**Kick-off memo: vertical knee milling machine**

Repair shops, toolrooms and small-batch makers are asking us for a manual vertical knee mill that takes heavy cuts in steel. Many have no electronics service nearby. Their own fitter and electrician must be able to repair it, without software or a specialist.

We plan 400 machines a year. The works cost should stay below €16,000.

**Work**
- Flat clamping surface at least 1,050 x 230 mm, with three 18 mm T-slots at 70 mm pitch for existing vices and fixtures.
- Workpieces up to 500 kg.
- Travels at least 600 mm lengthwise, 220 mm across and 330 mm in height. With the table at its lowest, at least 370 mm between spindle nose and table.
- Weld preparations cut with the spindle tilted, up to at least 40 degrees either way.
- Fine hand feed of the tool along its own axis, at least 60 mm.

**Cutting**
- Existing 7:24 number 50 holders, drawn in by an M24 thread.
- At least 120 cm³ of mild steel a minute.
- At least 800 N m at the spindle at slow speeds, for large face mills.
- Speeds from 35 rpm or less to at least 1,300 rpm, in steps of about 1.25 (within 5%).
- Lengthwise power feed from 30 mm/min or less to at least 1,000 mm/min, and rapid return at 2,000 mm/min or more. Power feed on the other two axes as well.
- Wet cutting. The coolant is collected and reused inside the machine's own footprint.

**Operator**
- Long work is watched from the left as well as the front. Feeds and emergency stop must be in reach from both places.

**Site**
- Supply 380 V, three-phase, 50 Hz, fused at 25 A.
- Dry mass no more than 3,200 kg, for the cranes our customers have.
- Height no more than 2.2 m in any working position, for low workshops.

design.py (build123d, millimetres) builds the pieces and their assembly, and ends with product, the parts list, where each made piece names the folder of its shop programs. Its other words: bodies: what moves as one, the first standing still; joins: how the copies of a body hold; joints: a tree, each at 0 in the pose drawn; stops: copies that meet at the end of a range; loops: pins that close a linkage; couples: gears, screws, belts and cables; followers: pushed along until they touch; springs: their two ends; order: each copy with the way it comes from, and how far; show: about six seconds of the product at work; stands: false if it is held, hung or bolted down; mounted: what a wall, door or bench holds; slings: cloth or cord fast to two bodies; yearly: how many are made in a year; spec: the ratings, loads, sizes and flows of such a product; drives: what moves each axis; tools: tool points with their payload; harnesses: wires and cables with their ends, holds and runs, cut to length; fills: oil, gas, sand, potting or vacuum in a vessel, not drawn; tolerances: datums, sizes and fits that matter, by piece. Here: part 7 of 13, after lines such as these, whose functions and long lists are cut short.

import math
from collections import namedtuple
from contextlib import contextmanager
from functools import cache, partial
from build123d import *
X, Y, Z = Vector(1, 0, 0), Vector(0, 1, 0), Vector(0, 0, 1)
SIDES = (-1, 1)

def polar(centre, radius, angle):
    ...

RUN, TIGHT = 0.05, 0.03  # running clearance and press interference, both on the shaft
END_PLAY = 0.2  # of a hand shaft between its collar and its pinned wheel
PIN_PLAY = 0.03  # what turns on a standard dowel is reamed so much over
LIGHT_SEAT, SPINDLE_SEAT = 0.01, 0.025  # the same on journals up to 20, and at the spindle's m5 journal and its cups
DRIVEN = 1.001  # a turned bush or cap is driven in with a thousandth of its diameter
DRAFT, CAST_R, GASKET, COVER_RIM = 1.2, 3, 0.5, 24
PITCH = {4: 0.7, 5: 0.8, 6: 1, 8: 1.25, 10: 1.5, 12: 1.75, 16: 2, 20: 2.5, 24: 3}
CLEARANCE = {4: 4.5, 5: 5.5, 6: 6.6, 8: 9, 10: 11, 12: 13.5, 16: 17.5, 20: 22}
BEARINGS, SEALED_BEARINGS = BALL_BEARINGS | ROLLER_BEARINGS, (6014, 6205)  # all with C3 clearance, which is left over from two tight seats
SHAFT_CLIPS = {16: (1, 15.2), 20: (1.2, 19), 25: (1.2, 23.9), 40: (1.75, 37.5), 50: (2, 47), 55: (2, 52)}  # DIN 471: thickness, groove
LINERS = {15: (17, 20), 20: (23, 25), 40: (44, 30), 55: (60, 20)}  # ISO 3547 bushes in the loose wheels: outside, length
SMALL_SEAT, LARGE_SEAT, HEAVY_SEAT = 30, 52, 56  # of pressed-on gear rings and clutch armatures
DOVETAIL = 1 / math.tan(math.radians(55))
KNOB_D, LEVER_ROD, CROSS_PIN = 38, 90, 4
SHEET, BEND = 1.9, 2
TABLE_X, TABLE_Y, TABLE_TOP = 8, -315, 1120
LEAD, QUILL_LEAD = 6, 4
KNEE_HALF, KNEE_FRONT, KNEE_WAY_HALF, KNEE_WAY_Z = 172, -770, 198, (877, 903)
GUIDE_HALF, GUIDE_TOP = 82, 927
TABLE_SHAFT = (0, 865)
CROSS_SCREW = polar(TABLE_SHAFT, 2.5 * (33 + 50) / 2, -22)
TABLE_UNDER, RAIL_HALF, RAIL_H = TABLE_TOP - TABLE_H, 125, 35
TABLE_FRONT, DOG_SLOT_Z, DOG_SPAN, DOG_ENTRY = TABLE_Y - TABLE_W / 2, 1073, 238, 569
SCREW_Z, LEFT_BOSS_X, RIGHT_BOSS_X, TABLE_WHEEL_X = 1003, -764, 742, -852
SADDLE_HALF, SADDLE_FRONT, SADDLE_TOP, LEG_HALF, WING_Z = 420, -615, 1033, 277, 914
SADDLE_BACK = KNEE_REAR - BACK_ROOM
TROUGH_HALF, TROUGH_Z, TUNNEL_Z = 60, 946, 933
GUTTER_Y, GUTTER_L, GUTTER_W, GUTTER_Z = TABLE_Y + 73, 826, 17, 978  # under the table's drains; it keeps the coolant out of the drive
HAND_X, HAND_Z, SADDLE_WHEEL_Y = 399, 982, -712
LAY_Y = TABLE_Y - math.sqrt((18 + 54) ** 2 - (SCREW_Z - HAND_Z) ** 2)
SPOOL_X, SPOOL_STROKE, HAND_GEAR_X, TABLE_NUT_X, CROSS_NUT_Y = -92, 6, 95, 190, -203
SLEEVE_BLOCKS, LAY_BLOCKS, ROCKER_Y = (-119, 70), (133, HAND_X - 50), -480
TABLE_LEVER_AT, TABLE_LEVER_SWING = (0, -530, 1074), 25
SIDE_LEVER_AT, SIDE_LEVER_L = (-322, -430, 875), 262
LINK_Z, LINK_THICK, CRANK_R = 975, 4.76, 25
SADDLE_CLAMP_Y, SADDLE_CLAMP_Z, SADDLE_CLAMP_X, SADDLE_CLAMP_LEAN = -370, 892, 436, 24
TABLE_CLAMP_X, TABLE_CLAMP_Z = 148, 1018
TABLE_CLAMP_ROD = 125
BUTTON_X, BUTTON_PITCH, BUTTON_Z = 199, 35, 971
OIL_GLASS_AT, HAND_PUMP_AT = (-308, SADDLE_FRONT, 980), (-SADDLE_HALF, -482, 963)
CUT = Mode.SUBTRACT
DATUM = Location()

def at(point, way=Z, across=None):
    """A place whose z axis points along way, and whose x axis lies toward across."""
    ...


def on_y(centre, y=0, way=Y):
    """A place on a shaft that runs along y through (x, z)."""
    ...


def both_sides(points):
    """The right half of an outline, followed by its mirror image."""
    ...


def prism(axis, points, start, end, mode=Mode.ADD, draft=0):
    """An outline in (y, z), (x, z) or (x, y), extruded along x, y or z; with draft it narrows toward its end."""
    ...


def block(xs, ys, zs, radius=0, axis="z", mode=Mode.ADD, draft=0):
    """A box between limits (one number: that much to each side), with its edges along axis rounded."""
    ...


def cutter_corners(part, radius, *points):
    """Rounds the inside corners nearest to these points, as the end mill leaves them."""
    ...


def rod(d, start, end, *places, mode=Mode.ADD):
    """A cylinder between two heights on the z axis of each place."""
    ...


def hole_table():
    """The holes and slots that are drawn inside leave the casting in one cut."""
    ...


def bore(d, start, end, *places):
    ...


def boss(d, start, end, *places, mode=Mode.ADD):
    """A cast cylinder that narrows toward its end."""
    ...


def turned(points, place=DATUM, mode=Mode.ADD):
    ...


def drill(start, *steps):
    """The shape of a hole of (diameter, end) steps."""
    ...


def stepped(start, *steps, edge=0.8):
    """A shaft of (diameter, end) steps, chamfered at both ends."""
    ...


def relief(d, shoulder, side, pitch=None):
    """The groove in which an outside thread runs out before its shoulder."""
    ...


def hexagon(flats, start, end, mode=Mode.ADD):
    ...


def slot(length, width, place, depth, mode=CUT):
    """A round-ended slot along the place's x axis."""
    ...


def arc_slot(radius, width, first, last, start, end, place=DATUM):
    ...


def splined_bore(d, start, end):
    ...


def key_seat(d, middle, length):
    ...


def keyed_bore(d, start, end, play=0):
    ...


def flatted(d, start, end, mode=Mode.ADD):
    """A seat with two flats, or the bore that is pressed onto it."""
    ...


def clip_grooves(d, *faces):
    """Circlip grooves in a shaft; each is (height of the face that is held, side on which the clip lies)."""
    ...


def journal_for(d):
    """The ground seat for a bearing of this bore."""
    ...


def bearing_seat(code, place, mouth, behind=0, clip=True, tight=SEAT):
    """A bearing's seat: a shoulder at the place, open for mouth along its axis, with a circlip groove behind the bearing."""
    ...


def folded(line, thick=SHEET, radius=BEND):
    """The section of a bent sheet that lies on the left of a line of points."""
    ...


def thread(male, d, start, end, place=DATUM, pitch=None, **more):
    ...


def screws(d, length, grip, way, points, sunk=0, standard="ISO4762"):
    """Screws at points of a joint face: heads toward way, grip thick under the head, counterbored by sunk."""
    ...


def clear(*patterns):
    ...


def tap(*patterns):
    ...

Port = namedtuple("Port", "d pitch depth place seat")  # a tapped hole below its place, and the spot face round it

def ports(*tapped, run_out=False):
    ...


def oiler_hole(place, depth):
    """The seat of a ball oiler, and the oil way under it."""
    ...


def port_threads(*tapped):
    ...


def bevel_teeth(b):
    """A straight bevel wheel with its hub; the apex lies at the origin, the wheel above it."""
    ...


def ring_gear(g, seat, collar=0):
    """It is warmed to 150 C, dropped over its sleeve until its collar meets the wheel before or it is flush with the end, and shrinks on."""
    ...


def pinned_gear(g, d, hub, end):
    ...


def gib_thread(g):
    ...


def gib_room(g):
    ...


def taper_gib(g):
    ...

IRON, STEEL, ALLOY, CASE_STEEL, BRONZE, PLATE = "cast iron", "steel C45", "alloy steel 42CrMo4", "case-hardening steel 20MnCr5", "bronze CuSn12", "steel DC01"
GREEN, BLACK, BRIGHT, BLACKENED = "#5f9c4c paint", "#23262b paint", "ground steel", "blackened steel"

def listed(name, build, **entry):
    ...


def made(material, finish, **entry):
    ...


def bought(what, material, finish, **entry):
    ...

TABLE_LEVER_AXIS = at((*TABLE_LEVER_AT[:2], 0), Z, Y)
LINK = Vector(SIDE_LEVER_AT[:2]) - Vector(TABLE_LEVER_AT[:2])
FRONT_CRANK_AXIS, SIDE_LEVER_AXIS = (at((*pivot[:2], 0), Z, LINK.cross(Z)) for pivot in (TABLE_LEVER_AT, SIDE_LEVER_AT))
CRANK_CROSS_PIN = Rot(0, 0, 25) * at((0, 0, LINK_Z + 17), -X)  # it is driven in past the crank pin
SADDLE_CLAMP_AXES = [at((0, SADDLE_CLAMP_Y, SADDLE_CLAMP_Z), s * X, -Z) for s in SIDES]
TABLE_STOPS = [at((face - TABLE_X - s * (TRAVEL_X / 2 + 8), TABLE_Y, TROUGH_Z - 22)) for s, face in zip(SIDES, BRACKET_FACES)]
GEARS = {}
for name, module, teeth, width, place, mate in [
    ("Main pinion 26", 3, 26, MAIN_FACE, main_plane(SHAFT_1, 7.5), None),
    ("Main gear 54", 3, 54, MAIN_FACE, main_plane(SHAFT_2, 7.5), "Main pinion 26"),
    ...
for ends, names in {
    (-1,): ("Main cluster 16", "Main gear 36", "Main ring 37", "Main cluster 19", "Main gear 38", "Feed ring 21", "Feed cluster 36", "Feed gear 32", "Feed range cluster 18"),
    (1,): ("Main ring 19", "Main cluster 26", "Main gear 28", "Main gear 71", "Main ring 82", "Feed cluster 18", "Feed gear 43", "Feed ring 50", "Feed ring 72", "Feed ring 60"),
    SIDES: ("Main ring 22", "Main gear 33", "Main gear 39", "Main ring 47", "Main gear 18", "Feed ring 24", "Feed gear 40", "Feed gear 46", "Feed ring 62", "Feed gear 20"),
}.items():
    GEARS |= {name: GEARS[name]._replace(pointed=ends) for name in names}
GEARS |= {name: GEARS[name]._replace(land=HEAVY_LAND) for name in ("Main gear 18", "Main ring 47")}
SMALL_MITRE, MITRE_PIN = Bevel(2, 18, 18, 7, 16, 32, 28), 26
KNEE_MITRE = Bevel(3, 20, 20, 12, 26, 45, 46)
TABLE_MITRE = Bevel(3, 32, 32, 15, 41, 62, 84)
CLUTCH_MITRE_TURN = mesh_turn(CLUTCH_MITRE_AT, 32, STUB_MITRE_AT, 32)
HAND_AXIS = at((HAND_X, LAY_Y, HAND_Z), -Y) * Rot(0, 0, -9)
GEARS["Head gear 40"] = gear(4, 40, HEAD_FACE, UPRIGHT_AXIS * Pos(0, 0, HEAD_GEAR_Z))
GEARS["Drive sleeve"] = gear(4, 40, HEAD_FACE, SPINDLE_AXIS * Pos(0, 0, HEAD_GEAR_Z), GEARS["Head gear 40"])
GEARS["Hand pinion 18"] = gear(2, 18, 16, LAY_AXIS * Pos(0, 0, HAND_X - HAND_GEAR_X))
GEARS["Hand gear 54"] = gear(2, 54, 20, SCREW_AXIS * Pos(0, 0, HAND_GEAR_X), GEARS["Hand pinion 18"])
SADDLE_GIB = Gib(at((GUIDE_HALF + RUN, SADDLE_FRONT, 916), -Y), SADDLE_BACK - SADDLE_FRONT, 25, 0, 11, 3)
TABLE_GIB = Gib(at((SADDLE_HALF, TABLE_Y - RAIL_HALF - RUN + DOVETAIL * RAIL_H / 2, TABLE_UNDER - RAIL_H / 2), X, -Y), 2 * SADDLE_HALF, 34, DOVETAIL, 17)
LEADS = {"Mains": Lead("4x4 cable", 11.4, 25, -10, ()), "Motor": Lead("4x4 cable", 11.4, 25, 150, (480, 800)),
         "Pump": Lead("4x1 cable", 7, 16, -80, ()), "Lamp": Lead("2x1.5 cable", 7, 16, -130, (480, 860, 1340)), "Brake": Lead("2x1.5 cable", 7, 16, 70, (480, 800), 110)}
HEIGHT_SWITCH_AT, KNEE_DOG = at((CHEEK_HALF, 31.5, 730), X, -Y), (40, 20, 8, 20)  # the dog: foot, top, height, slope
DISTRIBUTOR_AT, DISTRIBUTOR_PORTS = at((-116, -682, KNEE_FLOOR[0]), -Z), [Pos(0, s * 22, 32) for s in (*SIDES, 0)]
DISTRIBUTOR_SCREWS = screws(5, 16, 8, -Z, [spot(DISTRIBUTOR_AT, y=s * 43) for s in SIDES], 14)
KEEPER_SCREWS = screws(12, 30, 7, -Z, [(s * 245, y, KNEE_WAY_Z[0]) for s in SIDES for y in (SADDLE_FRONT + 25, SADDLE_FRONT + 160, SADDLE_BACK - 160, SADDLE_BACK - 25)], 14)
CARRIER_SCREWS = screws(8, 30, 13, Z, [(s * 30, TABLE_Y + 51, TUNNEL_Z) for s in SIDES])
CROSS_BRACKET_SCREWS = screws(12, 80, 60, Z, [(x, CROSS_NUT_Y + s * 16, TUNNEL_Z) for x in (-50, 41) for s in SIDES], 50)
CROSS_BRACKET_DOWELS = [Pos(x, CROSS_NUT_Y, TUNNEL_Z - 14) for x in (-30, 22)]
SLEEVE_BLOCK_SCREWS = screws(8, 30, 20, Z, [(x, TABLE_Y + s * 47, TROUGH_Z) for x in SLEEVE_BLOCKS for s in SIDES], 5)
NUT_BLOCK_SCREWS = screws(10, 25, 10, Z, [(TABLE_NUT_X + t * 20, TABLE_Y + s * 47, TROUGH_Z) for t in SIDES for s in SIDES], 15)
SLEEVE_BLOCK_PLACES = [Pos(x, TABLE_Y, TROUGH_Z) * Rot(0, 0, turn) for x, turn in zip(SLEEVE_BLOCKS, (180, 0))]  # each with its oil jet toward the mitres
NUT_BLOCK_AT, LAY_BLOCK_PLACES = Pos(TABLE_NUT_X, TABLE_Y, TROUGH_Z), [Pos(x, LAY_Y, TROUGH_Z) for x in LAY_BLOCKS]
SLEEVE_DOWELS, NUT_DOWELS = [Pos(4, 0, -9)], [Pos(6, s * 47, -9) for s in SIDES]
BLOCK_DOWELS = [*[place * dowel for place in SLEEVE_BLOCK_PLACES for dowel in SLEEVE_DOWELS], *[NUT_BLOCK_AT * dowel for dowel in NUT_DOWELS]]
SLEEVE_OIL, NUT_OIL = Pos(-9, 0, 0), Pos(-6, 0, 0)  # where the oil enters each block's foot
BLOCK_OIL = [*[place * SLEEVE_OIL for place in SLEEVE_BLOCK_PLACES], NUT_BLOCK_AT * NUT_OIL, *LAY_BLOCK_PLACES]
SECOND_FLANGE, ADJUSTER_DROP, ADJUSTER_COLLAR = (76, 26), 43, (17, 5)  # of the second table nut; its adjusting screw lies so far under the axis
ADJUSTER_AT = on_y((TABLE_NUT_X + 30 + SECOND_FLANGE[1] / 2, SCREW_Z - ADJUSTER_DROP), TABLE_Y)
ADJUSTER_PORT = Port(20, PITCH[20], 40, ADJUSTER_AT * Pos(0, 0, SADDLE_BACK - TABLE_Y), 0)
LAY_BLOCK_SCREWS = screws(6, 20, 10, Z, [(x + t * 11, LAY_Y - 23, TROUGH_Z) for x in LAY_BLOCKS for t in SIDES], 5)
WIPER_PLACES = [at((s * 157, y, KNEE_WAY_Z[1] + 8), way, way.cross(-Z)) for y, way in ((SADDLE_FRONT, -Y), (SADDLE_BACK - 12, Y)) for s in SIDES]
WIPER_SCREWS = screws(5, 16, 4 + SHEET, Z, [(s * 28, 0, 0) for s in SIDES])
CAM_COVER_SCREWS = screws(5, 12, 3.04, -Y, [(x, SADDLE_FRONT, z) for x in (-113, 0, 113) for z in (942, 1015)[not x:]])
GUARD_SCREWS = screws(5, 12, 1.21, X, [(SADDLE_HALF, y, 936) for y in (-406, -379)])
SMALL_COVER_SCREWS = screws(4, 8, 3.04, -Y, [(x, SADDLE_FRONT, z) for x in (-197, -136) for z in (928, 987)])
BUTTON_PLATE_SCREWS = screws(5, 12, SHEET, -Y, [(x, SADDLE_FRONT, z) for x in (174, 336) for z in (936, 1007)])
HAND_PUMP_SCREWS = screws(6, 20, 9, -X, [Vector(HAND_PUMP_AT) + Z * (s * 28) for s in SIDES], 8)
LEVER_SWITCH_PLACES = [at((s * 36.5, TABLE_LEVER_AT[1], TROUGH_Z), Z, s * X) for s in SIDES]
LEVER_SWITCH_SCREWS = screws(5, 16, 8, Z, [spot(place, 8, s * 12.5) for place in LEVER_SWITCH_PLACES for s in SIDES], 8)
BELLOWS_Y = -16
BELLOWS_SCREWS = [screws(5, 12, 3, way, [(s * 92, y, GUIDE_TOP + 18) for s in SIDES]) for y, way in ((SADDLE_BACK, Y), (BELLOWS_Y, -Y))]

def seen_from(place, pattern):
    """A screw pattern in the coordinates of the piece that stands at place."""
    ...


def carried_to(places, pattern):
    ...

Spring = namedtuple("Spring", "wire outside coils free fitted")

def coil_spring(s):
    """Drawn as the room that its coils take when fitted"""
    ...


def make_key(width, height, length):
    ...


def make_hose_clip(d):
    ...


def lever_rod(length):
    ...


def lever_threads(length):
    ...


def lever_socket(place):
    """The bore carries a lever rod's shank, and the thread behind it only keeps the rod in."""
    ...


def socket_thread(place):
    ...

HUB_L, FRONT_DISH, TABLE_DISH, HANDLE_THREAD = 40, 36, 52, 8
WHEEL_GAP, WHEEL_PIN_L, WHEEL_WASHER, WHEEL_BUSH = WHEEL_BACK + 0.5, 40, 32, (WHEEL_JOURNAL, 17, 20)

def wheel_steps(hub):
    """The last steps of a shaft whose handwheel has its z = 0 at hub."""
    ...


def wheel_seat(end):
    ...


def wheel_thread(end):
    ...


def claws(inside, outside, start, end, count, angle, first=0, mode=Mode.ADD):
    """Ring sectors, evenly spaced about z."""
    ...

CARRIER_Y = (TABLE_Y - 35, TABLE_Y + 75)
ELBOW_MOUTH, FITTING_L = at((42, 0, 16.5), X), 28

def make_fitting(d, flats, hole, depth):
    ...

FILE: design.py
for name, what, d, flats, hole, material, finish in (
        ("Saddle plug", "straight round plug M23, 12 poles, with conduit adapter and wall socket M25 x 1.5", 25, 32, 19, "pa6", "black plastic"),
        ("Clutch plug", "straight round plug M12, 4 poles, with conduit adapter and oil-tight wall socket M16 x 1.5", 16, 22, 11, "pa6", "black plastic"),
        ("Pump nipple", "hose fitting M20 x 1.5 with clamping nut, for hose 9", 20, 24, 8, "brass", "brass")):
    listed(name, partial(make_fitting, d, flats, hole, 0 if "plug" in name else FITTING_L), bought=what, material=material, finish=finish, threads=[thread(True, d, -9, 0, pitch=1.5)])

for _, d, size, *_ in LEADS.values():
    listed(f"Cable gland M{size}", partial(make_fitting, size, size + 5, d, FITTING_L), bought=f"gland M{size} x 1.5 with strain relief, clamping range {size / 3:.0f} to {0.65 * size:.0f}",
           material="pa6", finish="black plastic", threads=[thread(True, size, -9, 0, pitch=1.5)])
    listed(f"Cable clip {d:.0f}", partial(make_hose_clip, d), bought=f"one-screw clip for a cable of {d}", material="pa6", finish="black plastic")


@bought("hose fitting M24 x 1.5 with clamping nut and chip guard, for hose 25", "pa6", "black plastic", threads=[thread(True, 24, -9, 0, pitch=1.5)])
def make_drain_nipple():
    body = make_fitting(24, 32, 18, FITTING_L)
    with BuildPart() as nipple:
        add(body)
        block(10, 0.75, (-9, FITTING_L))
    return nipple.part


@bought("passive distributor with three M12 sockets, 24 V 4 A", "pa6", "black plastic", grams=90)
def make_distributor():
    with BuildPart() as box:
        block(15, 52, (0, DISTRIBUTOR_SCREWS.grip + DISTRIBUTOR_SCREWS.sunk), 6)
        rod(12, -12, 0, *DISTRIBUTOR_PORTS)
        bore(8.2, -9, 0, *DISTRIBUTOR_PORTS)
        clear(seen_from(DISTRIBUTOR_AT, DISTRIBUTOR_SCREWS))
    return box.part


# ---------------------------------------------------------------- saddle
HAND_BOSS = LAY_Y - SADDLE_FRONT + 10
ROCKER_AT = Pos(SPOOL_X, ROCKER_Y, TROUGH_Z)
ROCKER_SPRING_AT, ROCKER_SPRING = at((-35, ROCKER_Y + 6, TROUGH_Z + 7), Y), Spring(1.4, 10, 11, 43, 34)
CAM_STOP_R, CAM_R, CAM_LOBE, CAM_ROOF = 19, 24, 28, 1008
CAM_STOP_AT = TABLE_LEVER_AXIS * Pos(-CAM_STOP_R, 0, TROUGH_Z - 10)
SADDLE_PLUG_AT, DRAIN_AT = at((349, -560, WING_Z), -Z), at((398, GUTTER_Y, WING_Z), -Z)
CLAMP_THREAD = (KNEE_WAY_HALF + 6, LEG_HALF)
SADDLE_BOSS = 6  # the bosses of the filler and the table clamps stand so high on the saddle
OIL_FILLER_AT = at((OIL_GLASS_AT[0], -520, SADDLE_TOP + SADDLE_BOSS))
TABLE_CLAMP_PLACES = [on_y((s * TABLE_CLAMP_X, TABLE_CLAMP_Z), SADDLE_FRONT, -Y) for s in SIDES]
SADDLE_PORTS = [Port(25, 1.5, 16, SADDLE_PLUG_AT, 0), Port(24, 1.5, 16, DRAIN_AT, 0), Port(24, 1.5, 16, OIL_FILLER_AT, 0), Port(42, 1.5, 16, at(OIL_GLASS_AT, -Y), 0)]
SADDLE_EYES = screws(16, 27, 0, Z, [(s * 255, TABLE_Y, TROUGH_Z) for s in SIDES])  # for eye bolts
SADDLE_FLOOR, WIPER_RECESS = TABLE_UNDER - RAIL_H - 2, ((112, 202), (SADDLE_BACK - 12, SADDLE_BACK), (KNEE_WAY_Z[0], 921))
SADDLE_WAYS = both_sides([(KNEE_WAY_HALF + 1, 860), (KNEE_WAY_HALF + 1, KNEE_WAY_Z[1]), (GUIDE_HALF, KNEE_WAY_Z[1]), (GUIDE_HALF, TUNNEL_Z)])
SADDLE_WAYS[2:4] = [(x + 1, z) for x, z in SADDLE_WAYS[2:4]]  # clear of the guide on the gib's side
SADDLE_DOVETAIL = [(TABLE_Y + u, v) for u, v in both_sides([(RAIL_HALF + 2 * DOVETAIL, SADDLE_FLOOR), (RAIL_HALF - RAIL_H * DOVETAIL, TABLE_UNDER)])]
TROUGH = [(TABLE_Y + u, v) for u, v in ((-TROUGH_HALF, TABLE_UNDER), (-TROUGH_HALF, TROUGH_Z), (TROUGH_HALF, TROUGH_Z), (TROUGH_HALF, TABLE_UNDER))]
LAY_POCKET = ((48, SADDLE_HALF + 8), (LAY_Y - SMALL_MITRE.back - RUN, TABLE_Y))
CAM_POCKET = ((-106, 106), (SADDLE_FRONT, ROCKER_Y + 15), (TROUGH_Z, CAM_ROOF))
# Way oil: the pump's flange feeds a gallery along x and seven along y, from which holes lead to a groove in each way and to each block of the table drive.
# A metering screw in each outlet shares the stroke out evenly.
GALLERY_X, GALLERY_Y, GALLERY_Z, GALLERY_D, OIL_GROOVE = 156, -462, (TUNNEL_Z + TROUGH_Z) / 2, 5, (5, 1.5)
GALLERY_XS = [-GALLERY_X, GALLERY_X, *[place.position.X for place in BLOCK_OIL]]
GALLERY_PLUGS = [Port(6, 1, 14, on_y((x, GALLERY_Z), SADDLE_BACK), 0) for x in GALLERY_XS]
HAND_OILER_AT = Pos(HAND_X, -520, SADDLE_TOP)
OIL_GROOVES = [(760, at((0, GALLERY_Y, TABLE_UNDER), -Z), (-360, 125)), *[(310, at((s * 225, SADDLE_BACK - 20, TABLE_UNDER), -Z), (s * (GALLERY_X - 225),)) for s in SIDES],
               *[(380, at((s * GALLERY_X, -392, KNEE_WAY_Z[1]), Z, Y), (0,)) for s in SIDES]]  # length, place, holes along it
METERING_PORTS = [Port(4, PITCH[4], 5.5, place, 0) for place in (*[groove * at((x, 0, OIL_GROOVE[1]), -Z) for _, groove, holes in OIL_GROOVES for x in holes], *BLOCK_OIL)]


def saddle_casting():
    with BuildPart(mode=Mode.PRIVATE) as saddle:
        prism("z", [(-SADDLE_HALF, SADDLE_BACK), (-SADDLE_HALF, -528, 14), (-358, -540, 20), (-345, SADDLE_FRONT, 14), (SADDLE_HALF, SADDLE_FRONT, 14), (SADDLE_HALF, SADDLE_BACK)],
              KNEE_WAY_Z[0], SADDLE_TOP)
        fillet([e for e in saddle.edges().group_by(Axis.Z)[-1] if e.center().Y < SADDLE_BACK - 1], 7)
        prism("y", both_sides([(LEG_HALF, KNEE_WAY_Z[0]), (LEG_HALF, WING_Z, 12), (SADDLE_HALF + 1, 924), (SADDLE_HALF + 1, TABLE_UNDER)]), SADDLE_FRONT - 1, SADDLE_BACK + 1, Mode.INTERSECT)
        block(SADDLE_HALF, (TABLE_FRONT - 12, SADDLE_BACK), (1000, TABLE_UNDER))
        turned([(0, LAY_Y - LAY_POCKET[1][0]), (30, LAY_Y - LAY_POCKET[1][0]), (30, HAND_BOSS, 6), (0, HAND_BOSS)], HAND_AXIS)
        block((SADDLE_HALF, 440), (TABLE_FRONT - 12, TABLE_Y), (SADDLE_FLOOR, TABLE_UNDER), mode=CUT)
        rod(40, -20, 0, SADDLE_PLUG_AT, DRAIN_AT, at((*SIDE_LEVER_AT[:2], WING_Z), -Z))
        rod(64, SADDLE_TOP - 2, SADDLE_TOP + 4, TABLE_LEVER_AXIS)
        turned([(0, 0), (22, 0, 2), (27, -SADDLE_BOSS - 2), (0, -SADDLE_BOSS - 2)], OIL_FILLER_AT)
        hump, long = SADDLE_TOP + SADDLE_BOSS - TABLE_CLAMP_Z, TABLE_FRONT - SADDLE_FRONT
        for place in TABLE_CLAMP_PLACES:
            turned([(0, 0), (hump, 0, 5), (hump, -long), (0, -long)], place)
        # Cored rooms
        block((SPOOL_X - 14, SPOOL_X + 16), (ROCKER_Y, TABLE_Y - TROUGH_HALF + 10), (TROUGH_Z - 2, TROUGH_Z + 26), mode=CUT)  # clutch rocker
        add(Solid.make_box(66, LINK.length + 130, SADDLE_FLOOR - LINK_Z).moved(FRONT_CRANK_AXIS * Pos(-20, 0, LINK_Z)), mode=CUT)  # the levers' link
        block((-191, -142), (SADDLE_FRONT, -560), (934, 981), 8, "y", CUT)
        block((-332, -210), (SADDLE_FRONT + 20, -508), (936, SADDLE_TOP - 20), 12, "y", CUT)  # way oil
        block((-332, -296), (-510, HAND_PUMP_AT[1] + 18), (HAND_PUMP_AT[2] - 16, HAND_PUMP_AT[2] + 18), 3, "y", CUT)  # to the hand pump
        block((180, 330), (SADDLE_FRONT, -510), (942, 1001), 8, "y", CUT)
        block((320, 366), (-578, -510), (945, 985), 8, "y", CUT)
        block((95, 190), (-560, -520), (952, 985), 8, "x", CUT)  # wires
    return saddle.part


@made("cast iron GJL-300", GREEN, threads=[gib_thread(SADDLE_GIB), gib_thread(TABLE_GIB), *port_threads(*SADDLE_PORTS, *GALLERY_PLUGS, *METERING_PORTS, ADJUSTER_PORT),
                                           *[thread(False, 16, KNEE_WAY_HALF + 1, LEG_HALF, place) for place in SADDLE_CLAMP_AXES], *[thread(False, 12, -52, -19, place) for place in TABLE_CLAMP_PLACES],
                                           *[thread(False, 5, TUNNEL_Z - TROUGH_Z, 0, place) for place in LEVER_SWITCH_SCREWS.places]])
def make_saddle():
    with BuildPart() as saddle:
        add(saddle_casting())
        prism("y", SADDLE_WAYS, SADDLE_FRONT, SADDLE_BACK, CUT)
        prism("x", SADDLE_DOVETAIL, -SADDLE_HALF, SADDLE_HALF, CUT)
        prism("x", TROUGH, -SADDLE_HALF, SADDLE_HALF, CUT)
        for g in (SADDLE_GIB, TABLE_GIB):
            gib_room(g)
        # Pockets and bores
        for s in SIDES:
            block(tuple(s * x for x in WIPER_RECESS[0]), *WIPER_RECESS[1:], 3, "y", CUT)
        block(*LAY_POCKET, (TROUGH_Z, SADDLE_FLOOR), 7, mode=CUT)
        block(*CAM_POCKET, mode=CUT)
        with hole_table():
            ports(*SADDLE_PORTS, *GALLERY_PLUGS, ADJUSTER_PORT)
            for port in SADDLE_PORTS:
                bore(port.d - port.pitch, -24 if port.place is DRAIN_AT else -35, 0, port.place)
            slot(GUTTER_L, GUTTER_W, Pos(0, GUTTER_Y, GUTTER_Z), SADDLE_FLOOR - GUTTER_Z)
            bore(GUTTER_W - 1, WING_Z - GUTTER_Z, 0, DRAIN_AT)
            bore(30, -95, 0, at(HAND_PUMP_AT, -X))
            bore(GALLERY_D + 0.5, -SADDLE_HALF, max(GALLERY_XS) + 4, at((0, GALLERY_Y, GALLERY_Z), X))
            bore(GALLERY_D, GALLERY_Y - SADDLE_BACK - 4, 0, *[port.place for port in GALLERY_PLUGS])
            for length, place, _ in OIL_GROOVES:
                slot(length, OIL_GROOVE[0], place, OIL_GROOVE[1])
            ports(*METERING_PORTS)
            for port in METERING_PORTS:
                bore(port.d - port.pitch, -abs(port.place.position.Z - GALLERY_Z) - 1, 0, port.place)
            oiler_hole(HAND_OILER_AT, SADDLE_TOP - HAND_Z)
            bore(ADJUSTER_PORT.d - ADJUSTER_PORT.pitch, 0, SADDLE_BACK - TABLE_Y, ADJUSTER_AT)
            bore(8, 0, 10, *BLOCK_DOWELS)
            bore(12, 0, 130, *CROSS_BRACKET_DOWELS)
            bore(CARRIER_SPIGOT, TUNNEL_Z, TROUGH_Z, Pos(0, TABLE_Y, 0))
            bore(88, CARRIER_TOP, TROUGH_Z, Pos(0, TABLE_Y, 0))
            bore(16, 0, HAND_BOSS, HAND_AXIS)
            bore(16, TUNNEL_Z, TABLE_UNDER, TABLE_LEVER_AXIS)
            bore(16, WING_Z, SADDLE_FLOOR, SIDE_LEVER_AXIS)
            bore(12, -50, 0, ROCKER_AT)
            bore(10.5, 0, ROCKER_SPRING.fitted, ROCKER_SPRING_AT)
            bore(4, -10, 10, CAM_STOP_AT)
            bore(5, TUNNEL_Z - TROUGH_Z, 0, *LEVER_SWITCH_SCREWS.places)
            bore(16, 0, 22, *TABLE_STOPS)
            bore(16, KNEE_WAY_HALF, LEG_HALF + 1, *SADDLE_CLAMP_AXES)
            add([drill(0, (20, -19), (12, -52), (10.2, -180)).moved(place) for place in TABLE_CLAMP_PLACES], mode=CUT)
            clear(CARRIER_SCREWS, CROSS_BRACKET_SCREWS)
            tap(KEEPER_SCREWS, SLEEVE_BLOCK_SCREWS, NUT_BLOCK_SCREWS, LAY_BLOCK_SCREWS, carried_to(WIPER_PLACES, WIPER_SCREWS), CAM_COVER_SCREWS, SMALL_COVER_SCREWS,
                BUTTON_PLATE_SCREWS, HAND_PUMP_SCREWS, GUARD_SCREWS, SADDLE_EYES, BELLOWS_SCREWS[0])
    return saddle.part


KEEPER_PLACES = [DATUM, Pos(0, SADDLE_FRONT + SADDLE_BACK, 0) * Rot(0, 0, 180)]
KEEPER_PLAY = 0.04
SWITCH_TARGET_AT = Pos(215, -297, KNEE_WAY_Z[0] - 24)  # the left one passes over the cross limit switches


@made(IRON, GREEN)
def make_keeper_strip():
    with BuildPart() as strip:
        block((KNEE_HALF + 4, LEG_HALF), (SADDLE_FRONT, SADDLE_BACK), (KNEE_WAY_Z[0] - 20, KNEE_WAY_Z[0]))
        block((0, KNEE_WAY_HALF + 1), (SADDLE_FRONT, SADDLE_BACK), (KNEE_WAY_Z[0] - KEEPER_PLAY, KNEE_WAY_Z[0]), mode=CUT)
        bore(8, 0, 24, SWITCH_TARGET_AT)
        clear(KEEPER_SCREWS)
    return strip.part


BELLOWS_AT, BELLOWS_L = at((0, SADDLE_BACK, GUIDE_TOP + 0.5), Y, -X), BELLOWS_Y - SADDLE_BACK


@bought("folded bellows of coated fabric with end frames, 200 wide, 40 closed, 320 open", "fabric", "black rubber", grams=180)
def make_way_bellows():
    folds, frame = 18, BELLOWS_SCREWS[0].grip
    with BuildPart() as bellows:
        line = [(24 * (1 - k % 2), frame / 2 + k * (BELLOWS_L - frame) / folds) for k in range(folds + 1)]
        prism("x", [*line, *[(y + 2, z) for y, z in line[::-1]]], -GUIDE_HALF, GUIDE_HALF)
        for z in (0, BELLOWS_L - frame):
            block(100, (0, 26), (z, z + frame))
        clear(*[seen_from(BELLOWS_AT, pattern) for pattern in BELLOWS_SCREWS])
    return bellows.part


LEVER_SWITCH_NAME = "sealed flat limit switch 40 x 16 with pin plunger, 1 NO + 1 NC, positive opening, 24 V DC 5 A"


@bought(LEVER_SWITCH_NAME, "zinc", "grey paint", grams=90)
def make_lever_switch_body():
    with BuildPart() as body:
        block((0, 44), 20, (0, 16), 3)
        bore(10.1, 0, 12, at((0, 0, 8), X))
        clear(seen_from(LEVER_SWITCH_PLACES[0], LEVER_SWITCH_SCREWS))
    return body.part


@bought(LEVER_SWITCH_NAME, "stainless steel 304", "steel", grams=10)
def make_lever_switch_plunger():
    with BuildPart() as plunger:
        turned([(0, -12), (5, -12, 4), (5, 6), (0, 6)], at((0, 0, 8), X))
    return plunger.part


@made(STEEL, BLACKENED, threads=[thread(True, 10, -13, -3)])
def make_knee_dog():
    """Its flank presses the switch in."""
    foot, top, high, slope = KNEE_DOG
    with BuildPart() as dog:
        turned([(0, -13), (4.2, -13), (5, -12.2), (5, 0), (foot / 2, 0), (foot / 2, high - (foot - top) / 2 * math.tan(math.radians(slope))), (top / 2, high), (0, high)])
        relief(10, 0, -1)
        bore(4, 0, high, *[Pos(s * 14, 0, 0) for s in SIDES])  # for a pin spanner
    return dog.part


FEED_INCH_L = 24


@bought("sealed barrel leverless limit switch M12 x 1, magnetic dry contact, 1 NO, 24 V DC 2 A", "stainless steel 304", "steel", grams=40, threads=[thread(True, 12, -8, 0, pitch=1)])
def make_feed_inch_switch():
    with BuildPart() as switch:
        stepped(-8.5, (12, FEED_INCH_L), edge=0.5)
        hexagon(17, 0, 6)
    return switch.part


@made(IRON, BRIGHT)
def make_saddle_gib():
    return taper_gib(SADDLE_GIB)


@made(IRON, BRIGHT)
def make_table_gib():
    return taper_gib(TABLE_GIB)


def wiper_strip(high, thick):
    with BuildPart() as strip:
        block(41, high / 2, (0, thick), 1)
        bore(CLEARANCE[5], 0, thick, *WIPER_SCREWS.places)
    return strip.part


@made("felt", "dark grey felt")
def make_wiper_felt():
    return wiper_strip(16, 4)


@made("aluminium 5052-H32", "aluminium")
def make_wiper_plate():
    return wiper_strip(14, SHEET)


@made(PLATE, GREEN)
def make_mitre_guard():
    """Closes the end and the top of the pocket in which the handwheel's mitres run."""
    line = [(SADDLE_HALF - 62, SADDLE_FLOOR), (SADDLE_HALF, SADDLE_FLOOR), (SADDLE_HALF, 927)]
    with BuildPart() as guard:
        prism("y", folded(line, GUARD_SCREWS.grip), LAY_POCKET[1][0] + 1, TABLE_Y - 54)
        clear(GUARD_SCREWS)
    return guard.part


SADDLE_CLAMP_SOCKET = Pos(0, 0, SADDLE_CLAMP_X) * Rot(0, 90 - SADDLE_CLAMP_LEAN, 0) * Pos(0, 0, 12)
SADDLE_CLAMP_SWING = 54


@made(STEEL, GREEN, threads=[thread(True, 16, CLAMP_THREAD[0], CLAMP_THREAD[1] + 10), socket_thread(SADDLE_CLAMP_SOCKET)])
def make_saddle_clamp_screw():
    with BuildPart() as screw:
        stepped(CLAMP_THREAD[0], (16, SADDLE_CLAMP_X - 14), (28, SADDLE_CLAMP_X + 15), edge=1.5)
        bore(8, 0, CLAMP_THREAD[0] + 10)
        lever_socket(SADDLE_CLAMP_SOCKET)
    return screw.part


@made("brass C360", "brass")
def make_clamp_shoe():
    with BuildPart() as shoe:
        stepped(KNEE_WAY_HALF + PITCH[16] * SADDLE_CLAMP_SWING / 360, (13, CLAMP_THREAD[0]), (8 + TIGHT, CLAMP_THREAD[0] + 8), edge=0.5)
    return shoe.part


@made(STEEL, "steel")
def make_table_clamp_rod():
    with BuildPart() as bar:
        stepped(0, (9.525, TABLE_CLAMP_ROD), edge=1.76)
    return bar.part


def front_plate(pattern, margin, radius):
    """A plate on the saddle's front that stands a margin beyond its first and last screws."""
    low, high = pattern.places[0].position, pattern.places[-1].position
    block((low.X - margin, high.X + margin), (SADDLE_FRONT - pattern.grip, SADDLE_FRONT), (low.Z - margin, high.Z + margin), radius, "y")
    clear(pattern)


@made(PLATE, "#2c3340 paint")
def make_cam_cover():
    with BuildPart() as cover:
        front_plate(CAM_COVER_SCREWS, 8, 7)
    return cover.part


@made(PLATE, "#2c3340 paint")
def make_small_cover():
    with BuildPart() as cover:
        front_plate(SMALL_COVER_SCREWS, 7, 7)
    return cover.part


BUTTON_PLACES = [at((BUTTON_X + k * BUTTON_PITCH, SADDLE_FRONT - SHEET, BUTTON_Z), -Y) for k in range(4)]


@made("aluminium 5052-H32", "aluminium")
def make_button_plate():
    with BuildPart() as plate:
        front_plate(BUTTON_PLATE_SCREWS, 8, 3)
        bore(22.3, -SHEET, 0, *BUTTON_PLACES)  # 22 hole, IEC 60947-5-1
    return plate.part


def make_button_body():
    with BuildPart() as body:
        stepped(-16, (22, 0), (29.5, 11), edge=0.5)
        bore(22.1, 1, 11)
    return body.part


def make_button_head(mushroom):
    with BuildPart() as head:
        turned([(0, 6), (11, 6), (11, 20), (20, 22), (20, 34, 6), (0, 36)] if mushroom else [(0, 6), (11, 6), (11, 14, 1.5), (0, 14.5)])
    return head.part


def make_button_contacts():
    with BuildPart() as contacts:
        block(15, 19, (-47, -10), 2)
        bore(22, -16, 0)
    return contacts.part


BUTTON_KINDS = {"Emergency stop": "latching mushroom emergency stop for a 22 hole, 2 NC, positive opening, 24 V 3 A", "Button": "industrial push button 22 mm, momentary, coloured cap, 1 NO and 1 NC, 24 V 3 A"}
BUTTONS = {"Emergency stop": ("Emergency stop", "#e0142c plastic"), "Stop button": ("Button", "#d8333c plastic"),
           "Start button": ("Button", "#0f8a50 plastic"), "Rapid button": ("Button", "#7a3a30 plastic")}
for kind, what in BUTTON_KINDS.items():
    listed(f"{kind} body", make_button_body, bought=what, material="pa6", finish="chrome", grams=14, threads=[thread(True, 22, -13, -0.5, pitch=1.5)])
    listed(f"{kind} contacts", make_button_contacts, bought=what, material="pa6", finish="grey plastic", grams=17)
for name, (kind, colour) in BUTTONS.items():
    listed(f"{name} head", partial(make_button_head, kind == name), bought=BUTTON_KINDS[kind], material="pa6", finish=colour, grams=8)


@bought("oil sight glass M42 x 1.5", "pa6", "black plastic", threads=[thread(True, 42, -12, 0, pitch=1.5)])
def make_way_oil_glass():
    with BuildPart() as glass:
        turned([(0, -12), (21, -12), (21, 0), (27, 0), (27, 9, 2), (15, 9), (11, 3), (0, 3)])
    return glass.part


@bought("oil filler plug M24 x 1.5", "pa6", "black plastic", threads=[thread(True, 24, -10, 0, pitch=1.5)])
def make_oil_filler():
    with BuildPart() as plug:
        stepped(-10, (24, 0), (38, 11), edge=1.5)
    return plug.part


HAND_PUMP_NAME = "hand lubrication pump, 6 cm3 a stroke, flange mounted"


@bought(HAND_PUMP_NAME, "aluminium", GREEN, grams=420)
def make_hand_pump_body():
    with BuildPart() as body:
        block(30, 39, (0, 16), 12)
        fillet(body.edges().group_by(Axis.Z)[-1], 4)
        rod(30, -80, 0)
        bore(14.1, -60, 16)
        bore(GALLERY_D, 0, 8, Pos(GALLERY_Y - HAND_PUMP_AT[1], HAND_PUMP_AT[2] - GALLERY_Z, 0))  # outlet
        clear(seen_from(at(HAND_PUMP_AT, -X), HAND_PUMP_SCREWS))
    return body.part


@bought(HAND_PUMP_NAME, STEEL, "chrome", threads=[thread(True, 8, 62, 72)])
def make_hand_pump_plunger():
    with BuildPart() as plunger:
        stepped(-25, (14, 62), (8, 72))
    return plunger.part


@bought("flat knob 36, M8, black", "bakelite", "black plastic", threads=[thread(False, 8, 62, 74)])
def make_hand_pump_knob():
    with BuildPart() as knob:
        turned([(4, 62), (10, 62), (10, 68), (18, 70), (18, 81, 4), (0, 82), (0, 74), (4, 74)])
    return knob.part


# ---------------------------------------------------------------- table drive in the saddle
# The stub shaft runs in two sealed ball bearings. Each takes the thrust of the mitre beside it to the carrier's shoulder.
STUB_BEARING, STUB_BEVEL, CARRIER_SPIGOT = 6205, KNEE_MITRE._replace(back=36, hub=32), 68
CARRIER_TOP = SCREW_Z - TABLE_MITRE.back - 1

SLIDING_MITRE_CLIP = (CARRIER_Y[1] - TABLE_Y + RUN, 1)
STUB_CLIP = (SCREW_Z - TABLE_MITRE.front - TABLE_SHAFT[1], 1)


CARRIER_UNDER, CARRIER_LUG = TABLE_SHAFT[1] + STUB_BEVEL.back, TABLE_Y + KNEE_MITRE.back + RUN
STUB_SEATS = [at((0, TABLE_Y, z - s * BEARINGS[STUB_BEARING][2]), s * Z) for s, z in zip(SIDES, (CARRIER_UNDER, CARRIER_TOP))]


def carrier_casting(stock=0):
    """A plate under the saddle, with a lug round the splined shaft."""
    front, back, low = CARRIER_Y[0] - stock, CARRIER_Y[1] + stock, TABLE_SHAFT[1] - 42
    with BuildPart(mode=Mode.PRIVATE) as carrier:
        prism("y", both_sides([(40.5, low, 40), (43, CARRIER_TOP)]), front - stock, back + stock)
        prism("x", [(front - stock / 4, TUNNEL_Z + stock), (front, CARRIER_UNDER - stock), (CARRIER_LUG - 1.7 * stock, CARRIER_UNDER - stock, 10), (CARRIER_LUG - stock, low - 1),
                    (back, low - 1), (back + 0.8 * stock, TUNNEL_Z + stock)], -50, 50, Mode.INTERSECT)
    return carrier.part


@made(IRON, "cast iron")
def make_bevel_carrier():
    with BuildPart() as carrier:
        add(carrier_casting())
        rod(CARRIER_SPIGOT - RUN, TUNNEL_Z, CARRIER_TOP, Pos(0, TABLE_Y, 0))
        for place in STUB_SEATS:
            bearing_seat(STUB_BEARING, place, BEARINGS[STUB_BEARING][2], 10, clip=False)
        bore(68, *CARRIER_Y, on_y(TABLE_SHAFT))
        tap(CARRIER_SCREWS)
    return carrier.part


@made(BRONZE, "bronze")
def make_carrier_bush():
    with BuildPart() as bush:
        stepped(KNEE_MITRE.back + RUN, (68 * DRIVEN, CARRIER_Y[1] - TABLE_Y))
        bore(40, 0, 100)
    return bush.part


@made(CASE_STEEL, "steel")
def make_sliding_mitre():
    with BuildPart() as mitre:
        bevel_teeth(KNEE_MITRE)
        stepped(40, (40 - RUN, SLIDING_MITRE_CLIP[0] + 6))
        splined_bore(25, 0, 100)
        clip_grooves(40, SLIDING_MITRE_CLIP)
    return mitre.part


@made(CASE_STEEL, "steel")
def make_stub_shaft():
    with BuildPart() as stub:
        bevel_teeth(STUB_BEVEL)
        stepped(STUB_BEVEL.front + 1, (journal_for(25), STUB_BEVEL.back + 15), (24.6, STUB_BEVEL.back + 17), (25 - LIGHT_SEAT, STUB_CLIP[0] + 4))
        key_seat(25, STUB_CLIP[0] - 10.5, 18)
        clip_grooves(25, STUB_CLIP)
    return stub.part


@made(CASE_STEEL, "steel")
def make_stub_mitre():
    with BuildPart() as mitre:
        bevel_teeth(TABLE_MITRE)
        rod(STUB_BEVEL.hub, TABLE_MITRE.back, SCREW_Z - CARRIER_TOP)  # bears on the inner ring
        keyed_bore(25, 0, SCREW_Z - CARRIER_TOP)
    return mitre.part


@made(CASE_STEEL, "steel")
def make_clutch_mitre():
    with BuildPart() as mitre:
        bevel_teeth(TABLE_MITRE)
        claws(66, 80, TABLE_MITRE.back, TABLE_MITRE.back + SPOOL_STROKE, 6, 26, -CLUTCH_MITRE_TURN)
        bore(LINERS[55][0], 0, 100)
    return mitre.part


SLEEVE_CLIP, SPOOL_KEY = (-TABLE_MITRE.back - RUN, -1), (SPOOL_X + 8, 32)
SLEEVE_KEY_X, SLEEVE_KEY_L, SLEEVE_KEY_FOOT = 4, 80, 14
SLEEVE_KEY_CLIPS = [(24, 1), (-16, -1), (RUN - TABLE_MITRE.front, 1)]  # two over the key, and one before the clutch mitre


@made(ALLOY, BRIGHT)
def make_screw_sleeve():
    with BuildPart() as sleeve:
        stepped(SLEEVE_BLOCKS[0] - 15, (55 - RUN, SLEEVE_BLOCKS[1] - 21), (62, SLEEVE_BLOCKS[1] - 15), (55 - RUN, HAND_GEAR_X - 10), edge=0.3)
        flatted(LARGE_SEAT, HAND_GEAR_X - 10, HAND_GEAR_X + 10)
        bore(40.1, -200, 200)
        slot(SLEEVE_KEY_L, 8, at((0, 0, SLEEVE_KEY_X), X, Z), 40)
        key_seat(55, *SPOOL_KEY)
        clip_grooves(55, *SLEEVE_KEY_CLIPS, SLEEVE_CLIP)
    return sleeve.part


@made(ALLOY, "steel")
def make_sleeve_key():
    """Reaches through the sleeve into the screw's long keyway, 2.5 below the thread's root. Two circlips keep it in."""
    return make_key(8, SHAFT_CLIPS[55][1] / 2 - SLEEVE_KEY_FOOT - 0.3, SLEEVE_KEY_L)


SPOOL_KEYWAY = {"w": 8.06, "to": 31.3}


@made(CASE_STEEL, "steel")
def make_clutch_spool():
    face = -TABLE_MITRE.back - 2 * SPOOL_STROKE - SPOOL_X
    with BuildPart() as spool:
        stepped(-7, (80, -4.15), (68, 4.15), (80, face), edge=0.3)
        claws(66, 79, face, face + SPOOL_STROKE - 0.5, 6, 26, 30)
        bore(55, -10, 30)
        block((0, SPOOL_KEYWAY["to"]), SPOOL_KEYWAY["w"] / 2, (-10, 30), mode=CUT)
    return spool.part


Stand = namedtuple("Stand", "section half_length bore height screws place oil dowels")


def screw_stand(half_length, pattern, *places):
    foot, height = pattern.grip + 1.5, SCREW_Z - TROUGH_Z
    return Stand(both_sides([(57, -4), (57, foot), (37, foot, 3), (37, height + 37, 36)]), half_length, 55, height, pattern, *places)


SLEEVE_STAND = screw_stand(15 - RUN, SLEEVE_BLOCK_SCREWS, SLEEVE_BLOCK_PLACES[1], SLEEVE_OIL, SLEEVE_DOWELS)
NUT_STAND = screw_stand(30, NUT_BLOCK_SCREWS, NUT_BLOCK_AT, NUT_OIL, NUT_DOWELS)
LAY_STAND = Stand([(-31, -4), (14, -4), *both_sides([(14, HAND_Z - TROUGH_Z + 14, 13)]), (-14, 11.5, 3), (-31, 11.5)], 18 - RUN, 16, HAND_Z - TROUGH_Z,
                  LAY_BLOCK_SCREWS, LAY_BLOCK_PLACES[0], DATUM, [])


def stand_casting(stand, stock=0):
    with BuildPart(mode=Mode.PRIVATE) as casting:
        for s in SIDES:
            prism("x", stand.section, 0, s * (stand.half_length + stock), draft=DRAFT)
    return casting.part


def trough_block(stand):
    with BuildPart() as part:
        add(stand_casting(stand))
        block(40, 60, (-5, 0), mode=CUT)
        bore(stand.bore, -40, 40, at((0, 0, stand.height), X))
        bore(3, 0, stand.height, stand.oil)
        if stand is SLEEVE_STAND:
            bore(1, 0, stand.half_length, stand.oil * at((0, 0, 14), -X))
        for place in stand.dowels:
            bore(8, 0, 32, place)
        clear(seen_from(stand.place, stand.screws))
    return part.part


@made(IRON, "cast iron")
def make_sleeve_block():
    return trough_block(SLEEVE_STAND)


@made(IRON, "cast iron")
def make_table_nut_block():
    return trough_block(NUT_STAND)


# The table screw runs in two nuts whose flanges bear on the two ends of their block; the oil enters between them.
FIRST_NUT, SECOND_NUT = (-62, NUT_OIL.position.X - 2), (NUT_OIL.position.X + 2, 30 + SECOND_FLANGE[1])


@made(BRONZE, "bronze", threads=[thread(False, 40, *FIRST_NUT, pitch=LEAD)])
def make_table_nut():
    with BuildPart() as nut:
        stepped(FIRST_NUT[0], (66, -30), (55 * DRIVEN, FIRST_NUT[1]))
        bore(40, *FIRST_NUT)
    return nut.part


@made(BRONZE, "bronze", threads=[thread(False, 40, *SECOND_NUT, pitch=LEAD)])
def make_backlash_nut():
    """The adjusting screw's collar lies in its notch and turns it until the thread's play is gone."""
    with BuildPart() as nut:
        stepped(SECOND_NUT[0], (55 - RUN, 30), (SECOND_FLANGE[0], SECOND_NUT[1]))
        bore(40, *SECOND_NUT)
        slot(20, ADJUSTER_COLLAR[1] + 1, at((SECOND_FLANGE[0] / 2 - 5, 0, 30 + SECOND_FLANGE[1] / 2), X, Z), 6)
    return nut.part


ADJUSTER_THREAD, ADJUSTER_END = (SADDLE_BACK - TABLE_Y - 28, SADDLE_BACK - TABLE_Y - 2), SADDLE_BACK - TABLE_Y + 30


@made(STEEL, BLACKENED, threads=[thread(True, 20, *ADJUSTER_THREAD), thread(True, 16, ADJUSTER_THREAD[1] + 4, ADJUSTER_END)])
def make_backlash_screw():
    collar, thick = ADJUSTER_COLLAR
    with BuildPart() as screw:
        stepped(-thick / 2, (collar, thick / 2), (9, 30), (collar, ADJUSTER_THREAD[0]), (20, ADJUSTER_THREAD[1]), (16, ADJUSTER_END), edge=0.5)
        relief(16, ADJUSTER_THREAD[1], 1)
        block(1, 11, (ADJUSTER_END - 2.5, ADJUSTER_END), mode=CUT)
    return screw.part


@made(BRONZE, "bronze", threads=[thread(False, 36, -38, 37, pitch=LEAD, left=True)])
def make_cross_nut():
    with BuildPart() as nut:
        stepped(-38, (66, -30), (55 * DRIVEN, 37))
        bore(36, -38, 37)  # Tr36x6 LH
        clip_grooves(55, (30, 1))
    return nut.part


CROSS_BRACKET_Y = (CROSS_NUT_Y - 30, CROSS_NUT_Y + 30)


def cross_bracket_casting(stock=0):
    with BuildPart(mode=Mode.PRIVATE) as bracket:
        for s, y in zip(SIDES, CROSS_BRACKET_Y):
            prism("y", [(-66, TUNNEL_Z + 4), (-66, TUNNEL_Z - 18), (0, TUNNEL_Z - 18, 6), (17, TUNNEL_Z - 38, 6), (17, 850, 20), (75, 805), (100, 855), (66, 863, 6), (66, TUNNEL_Z + 4)],
                  CROSS_NUT_Y, y + s * stock, draft=DRAFT)
            boss(74, CROSS_NUT_Y, y + s * stock, on_y(CROSS_SCREW))
    return bracket.part


@made(IRON, "cast iron", threads=[thread(False, 12, -18, 0, place) for place in CROSS_BRACKET_SCREWS.places])
def make_cross_nut_bracket():
    with BuildPart() as bracket:
        add(cross_bracket_casting())
        block(100, CROSS_BRACKET_Y, (TUNNEL_Z, TROUGH_Z), mode=CUT)
        bore(55, *CROSS_BRACKET_Y, on_y(CROSS_SCREW))
        bore(12, 0, 14, *CROSS_BRACKET_DOWELS)
        tap(CROSS_BRACKET_SCREWS)
    return bracket.part


@made(STEEL, BRIGHT, threads=[wheel_thread(LAY_Y - SADDLE_WHEEL_Y + HUB_L)])
def make_hand_shaft():
    hub = LAY_Y - SADDLE_WHEEL_Y
    with BuildPart() as shaft:
        stepped(SMALL_MITRE.front, (16 - RUN, HAND_BOSS + END_PLAY), (34, hub - WHEEL_GAP), *wheel_steps(hub))
        bore(CROSS_PIN, -10, 10, at((0, 0, MITRE_PIN), X))
        wheel_seat(hub + HUB_L)
    return shaft.part


@made(STEEL, BRIGHT)
def make_lay_shaft():
    with BuildPart() as shaft:
        stepped(SMALL_MITRE.front, (16 - RUN, HAND_X - HAND_GEAR_X + 8))
        bore(4, -10, 10, *[at((0, 0, z), X) for z in (MITRE_PIN, HAND_X - HAND_GEAR_X - 14)])
    return shaft.part


@made(IRON, "cast iron")
def make_lay_block():
    return trough_block(LAY_STAND)


@made(ALLOY, "steel")
def make_hand_pinion_18():
    return pinned_gear(GEARS["Hand pinion 18"], 16, 28, -20)


@made(ALLOY, "steel")
def make_hand_gear_54():
    return ring_gear(GEARS["Hand gear 54"], LARGE_SEAT)


LEVER_PINS, TABLE_LEVER_CLIP = (TROUGH_Z + 21, TABLE_LEVER_AT[2] - 13), (CAM_ROOF - RUN, -1)
TABLE_LEVER_SOCKET, TABLE_LEVER_L = at((-13, 0, TABLE_LEVER_AT[2]), -X), 140


@made(STEEL, "chrome")
def make_table_lever_shaft():
    with BuildPart() as shaft:
        stepped(TUNNEL_Z + 2, (16 - RUN, SADDLE_TOP + 4 + RUN), (21, TABLE_LEVER_AT[2] - 22), (16, TABLE_LEVER_AT[2] - 8))
        bore(CROSS_PIN, -10, 10, at((0, 0, LEVER_PINS[0]), X), at((0, 0, LEVER_PINS[1]), Y), TABLE_LEVER_AXIS.inverse() * FRONT_CRANK_AXIS * CRANK_CROSS_PIN)
        clip_grooves(16, TABLE_LEVER_CLIP)
    return shaft.part


@made(STEEL, "steel", threads=[socket_thread(TABLE_LEVER_SOCKET)])
def make_table_lever_hub():
    """Engaged, one of its two ears stands in the way of a dog."""
    z = TABLE_LEVER_AT[2]
    with BuildPart() as hub:
        with BuildSketch(Plane.XY.offset(z - 22)) as ears:
            Circle(15)
            with Locations(*[Rot(0, 0, s * 40) * Pos(21, 0) for s in SIDES]):
                SlotOverall(52, 10)
            fillet([v for v in ears.vertices() if abs(math.hypot(v.X, v.Y) - 15) < 0.01 and abs(v.Y) > 1], 6.5)
        extrude(amount=6)
        turned([(0, z - 16), (15, z - 16), (15, z + 11.2), (14.2, z + 12), (0, z + 12)])
        bore(16, z - 22, z - 7)
        bore(CROSS_PIN, -15, 15, at((0, 0, LEVER_PINS[1]), Y))
        lever_socket(TABLE_LEVER_SOCKET)
    return hub.part


@made(STEEL, "chrome", threads=lever_threads(TABLE_LEVER_L))
def make_table_lever_rod():
    return lever_rod(TABLE_LEVER_L)


SIDE_LEVER_SOCKET = Pos(0, 0, SIDE_LEVER_AT[2]) * Rot(0, 0, 51) * Rot(0, 99.5, 0) * Pos(0, 0, 12)


@made(STEEL, BLACKENED, threads=[socket_thread(SIDE_LEVER_SOCKET)])
def make_side_lever_shaft():
    with BuildPart() as shaft:
        stepped(SIDE_LEVER_AT[2] - 14, (28, WING_Z - END_PLAY), (16 - RUN, LINK_Z + 22))
        bore(4, -10, 10, CRANK_CROSS_PIN)
        lever_socket(SIDE_LEVER_SOCKET)
    return shaft.part


@made(ALLOY, "chrome", threads=lever_threads(SIDE_LEVER_L))
def make_side_lever_rod():
    return lever_rod(SIDE_LEVER_L)


@made(STEEL, BLACKENED)
def make_lever_crank():
    with BuildPart() as crank:
        rod(28, LINK_Z + RUN, LINK_Z + 22)
        slot(CRANK_R + 16, 16, Pos(CRANK_R / 2, 0, LINK_Z + 5), 9, Mode.ADD)
        cutter_corners(crank, 6.5, *[(11.5, s * 8, LINK_Z + 9) for s in SIDES])
        bore(16, LINK_Z, LINK_Z + 22)
        bore(8, 0, 14, Pos(CRANK_R, 0, LINK_Z))
        bore(4, -15, 15, CRANK_CROSS_PIN)
    return crank.part


@made(PLATE, BLACKENED)
def make_lever_link():
    with BuildPart() as link:
        slot(LINK.length + 16, 16, Pos(0, LINK.length / 2, 0) * Rot(0, 0, 90), LINK_THICK, Mode.ADD)
        bore(8.1, 0, LINK_THICK, DATUM, Pos(0, LINK.length, 0))
    return link.part


@made(CASE_STEEL, BLACKENED)
def make_clutch_cam():
    """Its notched lobe holds the clutch out in neutral; the two low ones press the switches."""
    low = TROUGH_Z + RUN
    with BuildPart() as cam:
        with BuildSketch(Plane.XY.offset(low)) as rim:
            Circle(CAM_R)
            for middle, high, land in ((0, CAM_LOBE, 8), *[(s * (90 + TABLE_LEVER_SWING), CAM_R + 2.5, 4) for s in SIDES]):
                Polygon((0, 0), *[polar((0, 0), r, middle + a) for r, a in ((CAM_R - 0.5, -19), (high, -land), (high, land), (CAM_R - 0.5, 19))], align=None)
            fillet([v for v in rim.vertices() if abs(math.hypot(v.X, v.Y) - CAM_R) < 0.01], 5)
        extrude(amount=13)
        rod(28, low, low + 28)
        bore(10, low, low + 13, Pos(CAM_LOBE + 4, 0, 0))
        arc_slot(CAM_STOP_R, 4.1, 180 - TABLE_LEVER_SWING, 180 + TABLE_LEVER_SWING, low, low + 6.5)
        bore(16, low, low + 28)
        bore(CROSS_PIN, -15, 15, at((0, 0, LEVER_PINS[0]), X))
    return cam.part


@made(STEEL, BLACKENED)
def make_clutch_rocker():
    reach, nose = TABLE_Y - ROCKER_Y, TABLE_LEVER_AT[1] + CAM_LOBE + 4 - ROCKER_Y
    with BuildPart() as rocker:
        prism("z", [(-10, -10, 9), (-SPOOL_X - 5, -10, 6.5), (-SPOOL_X - 5, nose), (5 - SPOOL_X, nose), (5 - SPOOL_X, 9, 6), (10, 9, 6.5), (8, reach + 8, 7), (-8, reach + 8, 7)], RUN, 14)
        rod(10, RUN, 14, Pos(-SPOOL_X, nose, 0))
        bore(12 + PIN_PLAY, 0, 14)
        bore(8, 0, 14, Pos(0, reach, 0))
        bore(10.5, 0, 5, ROCKER_AT.inverse() * ROCKER_SPRING_AT)
    return rocker.part


@made("spring steel", "steel")
def make_rocker_spring():
    return coil_spring(ROCKER_SPRING)
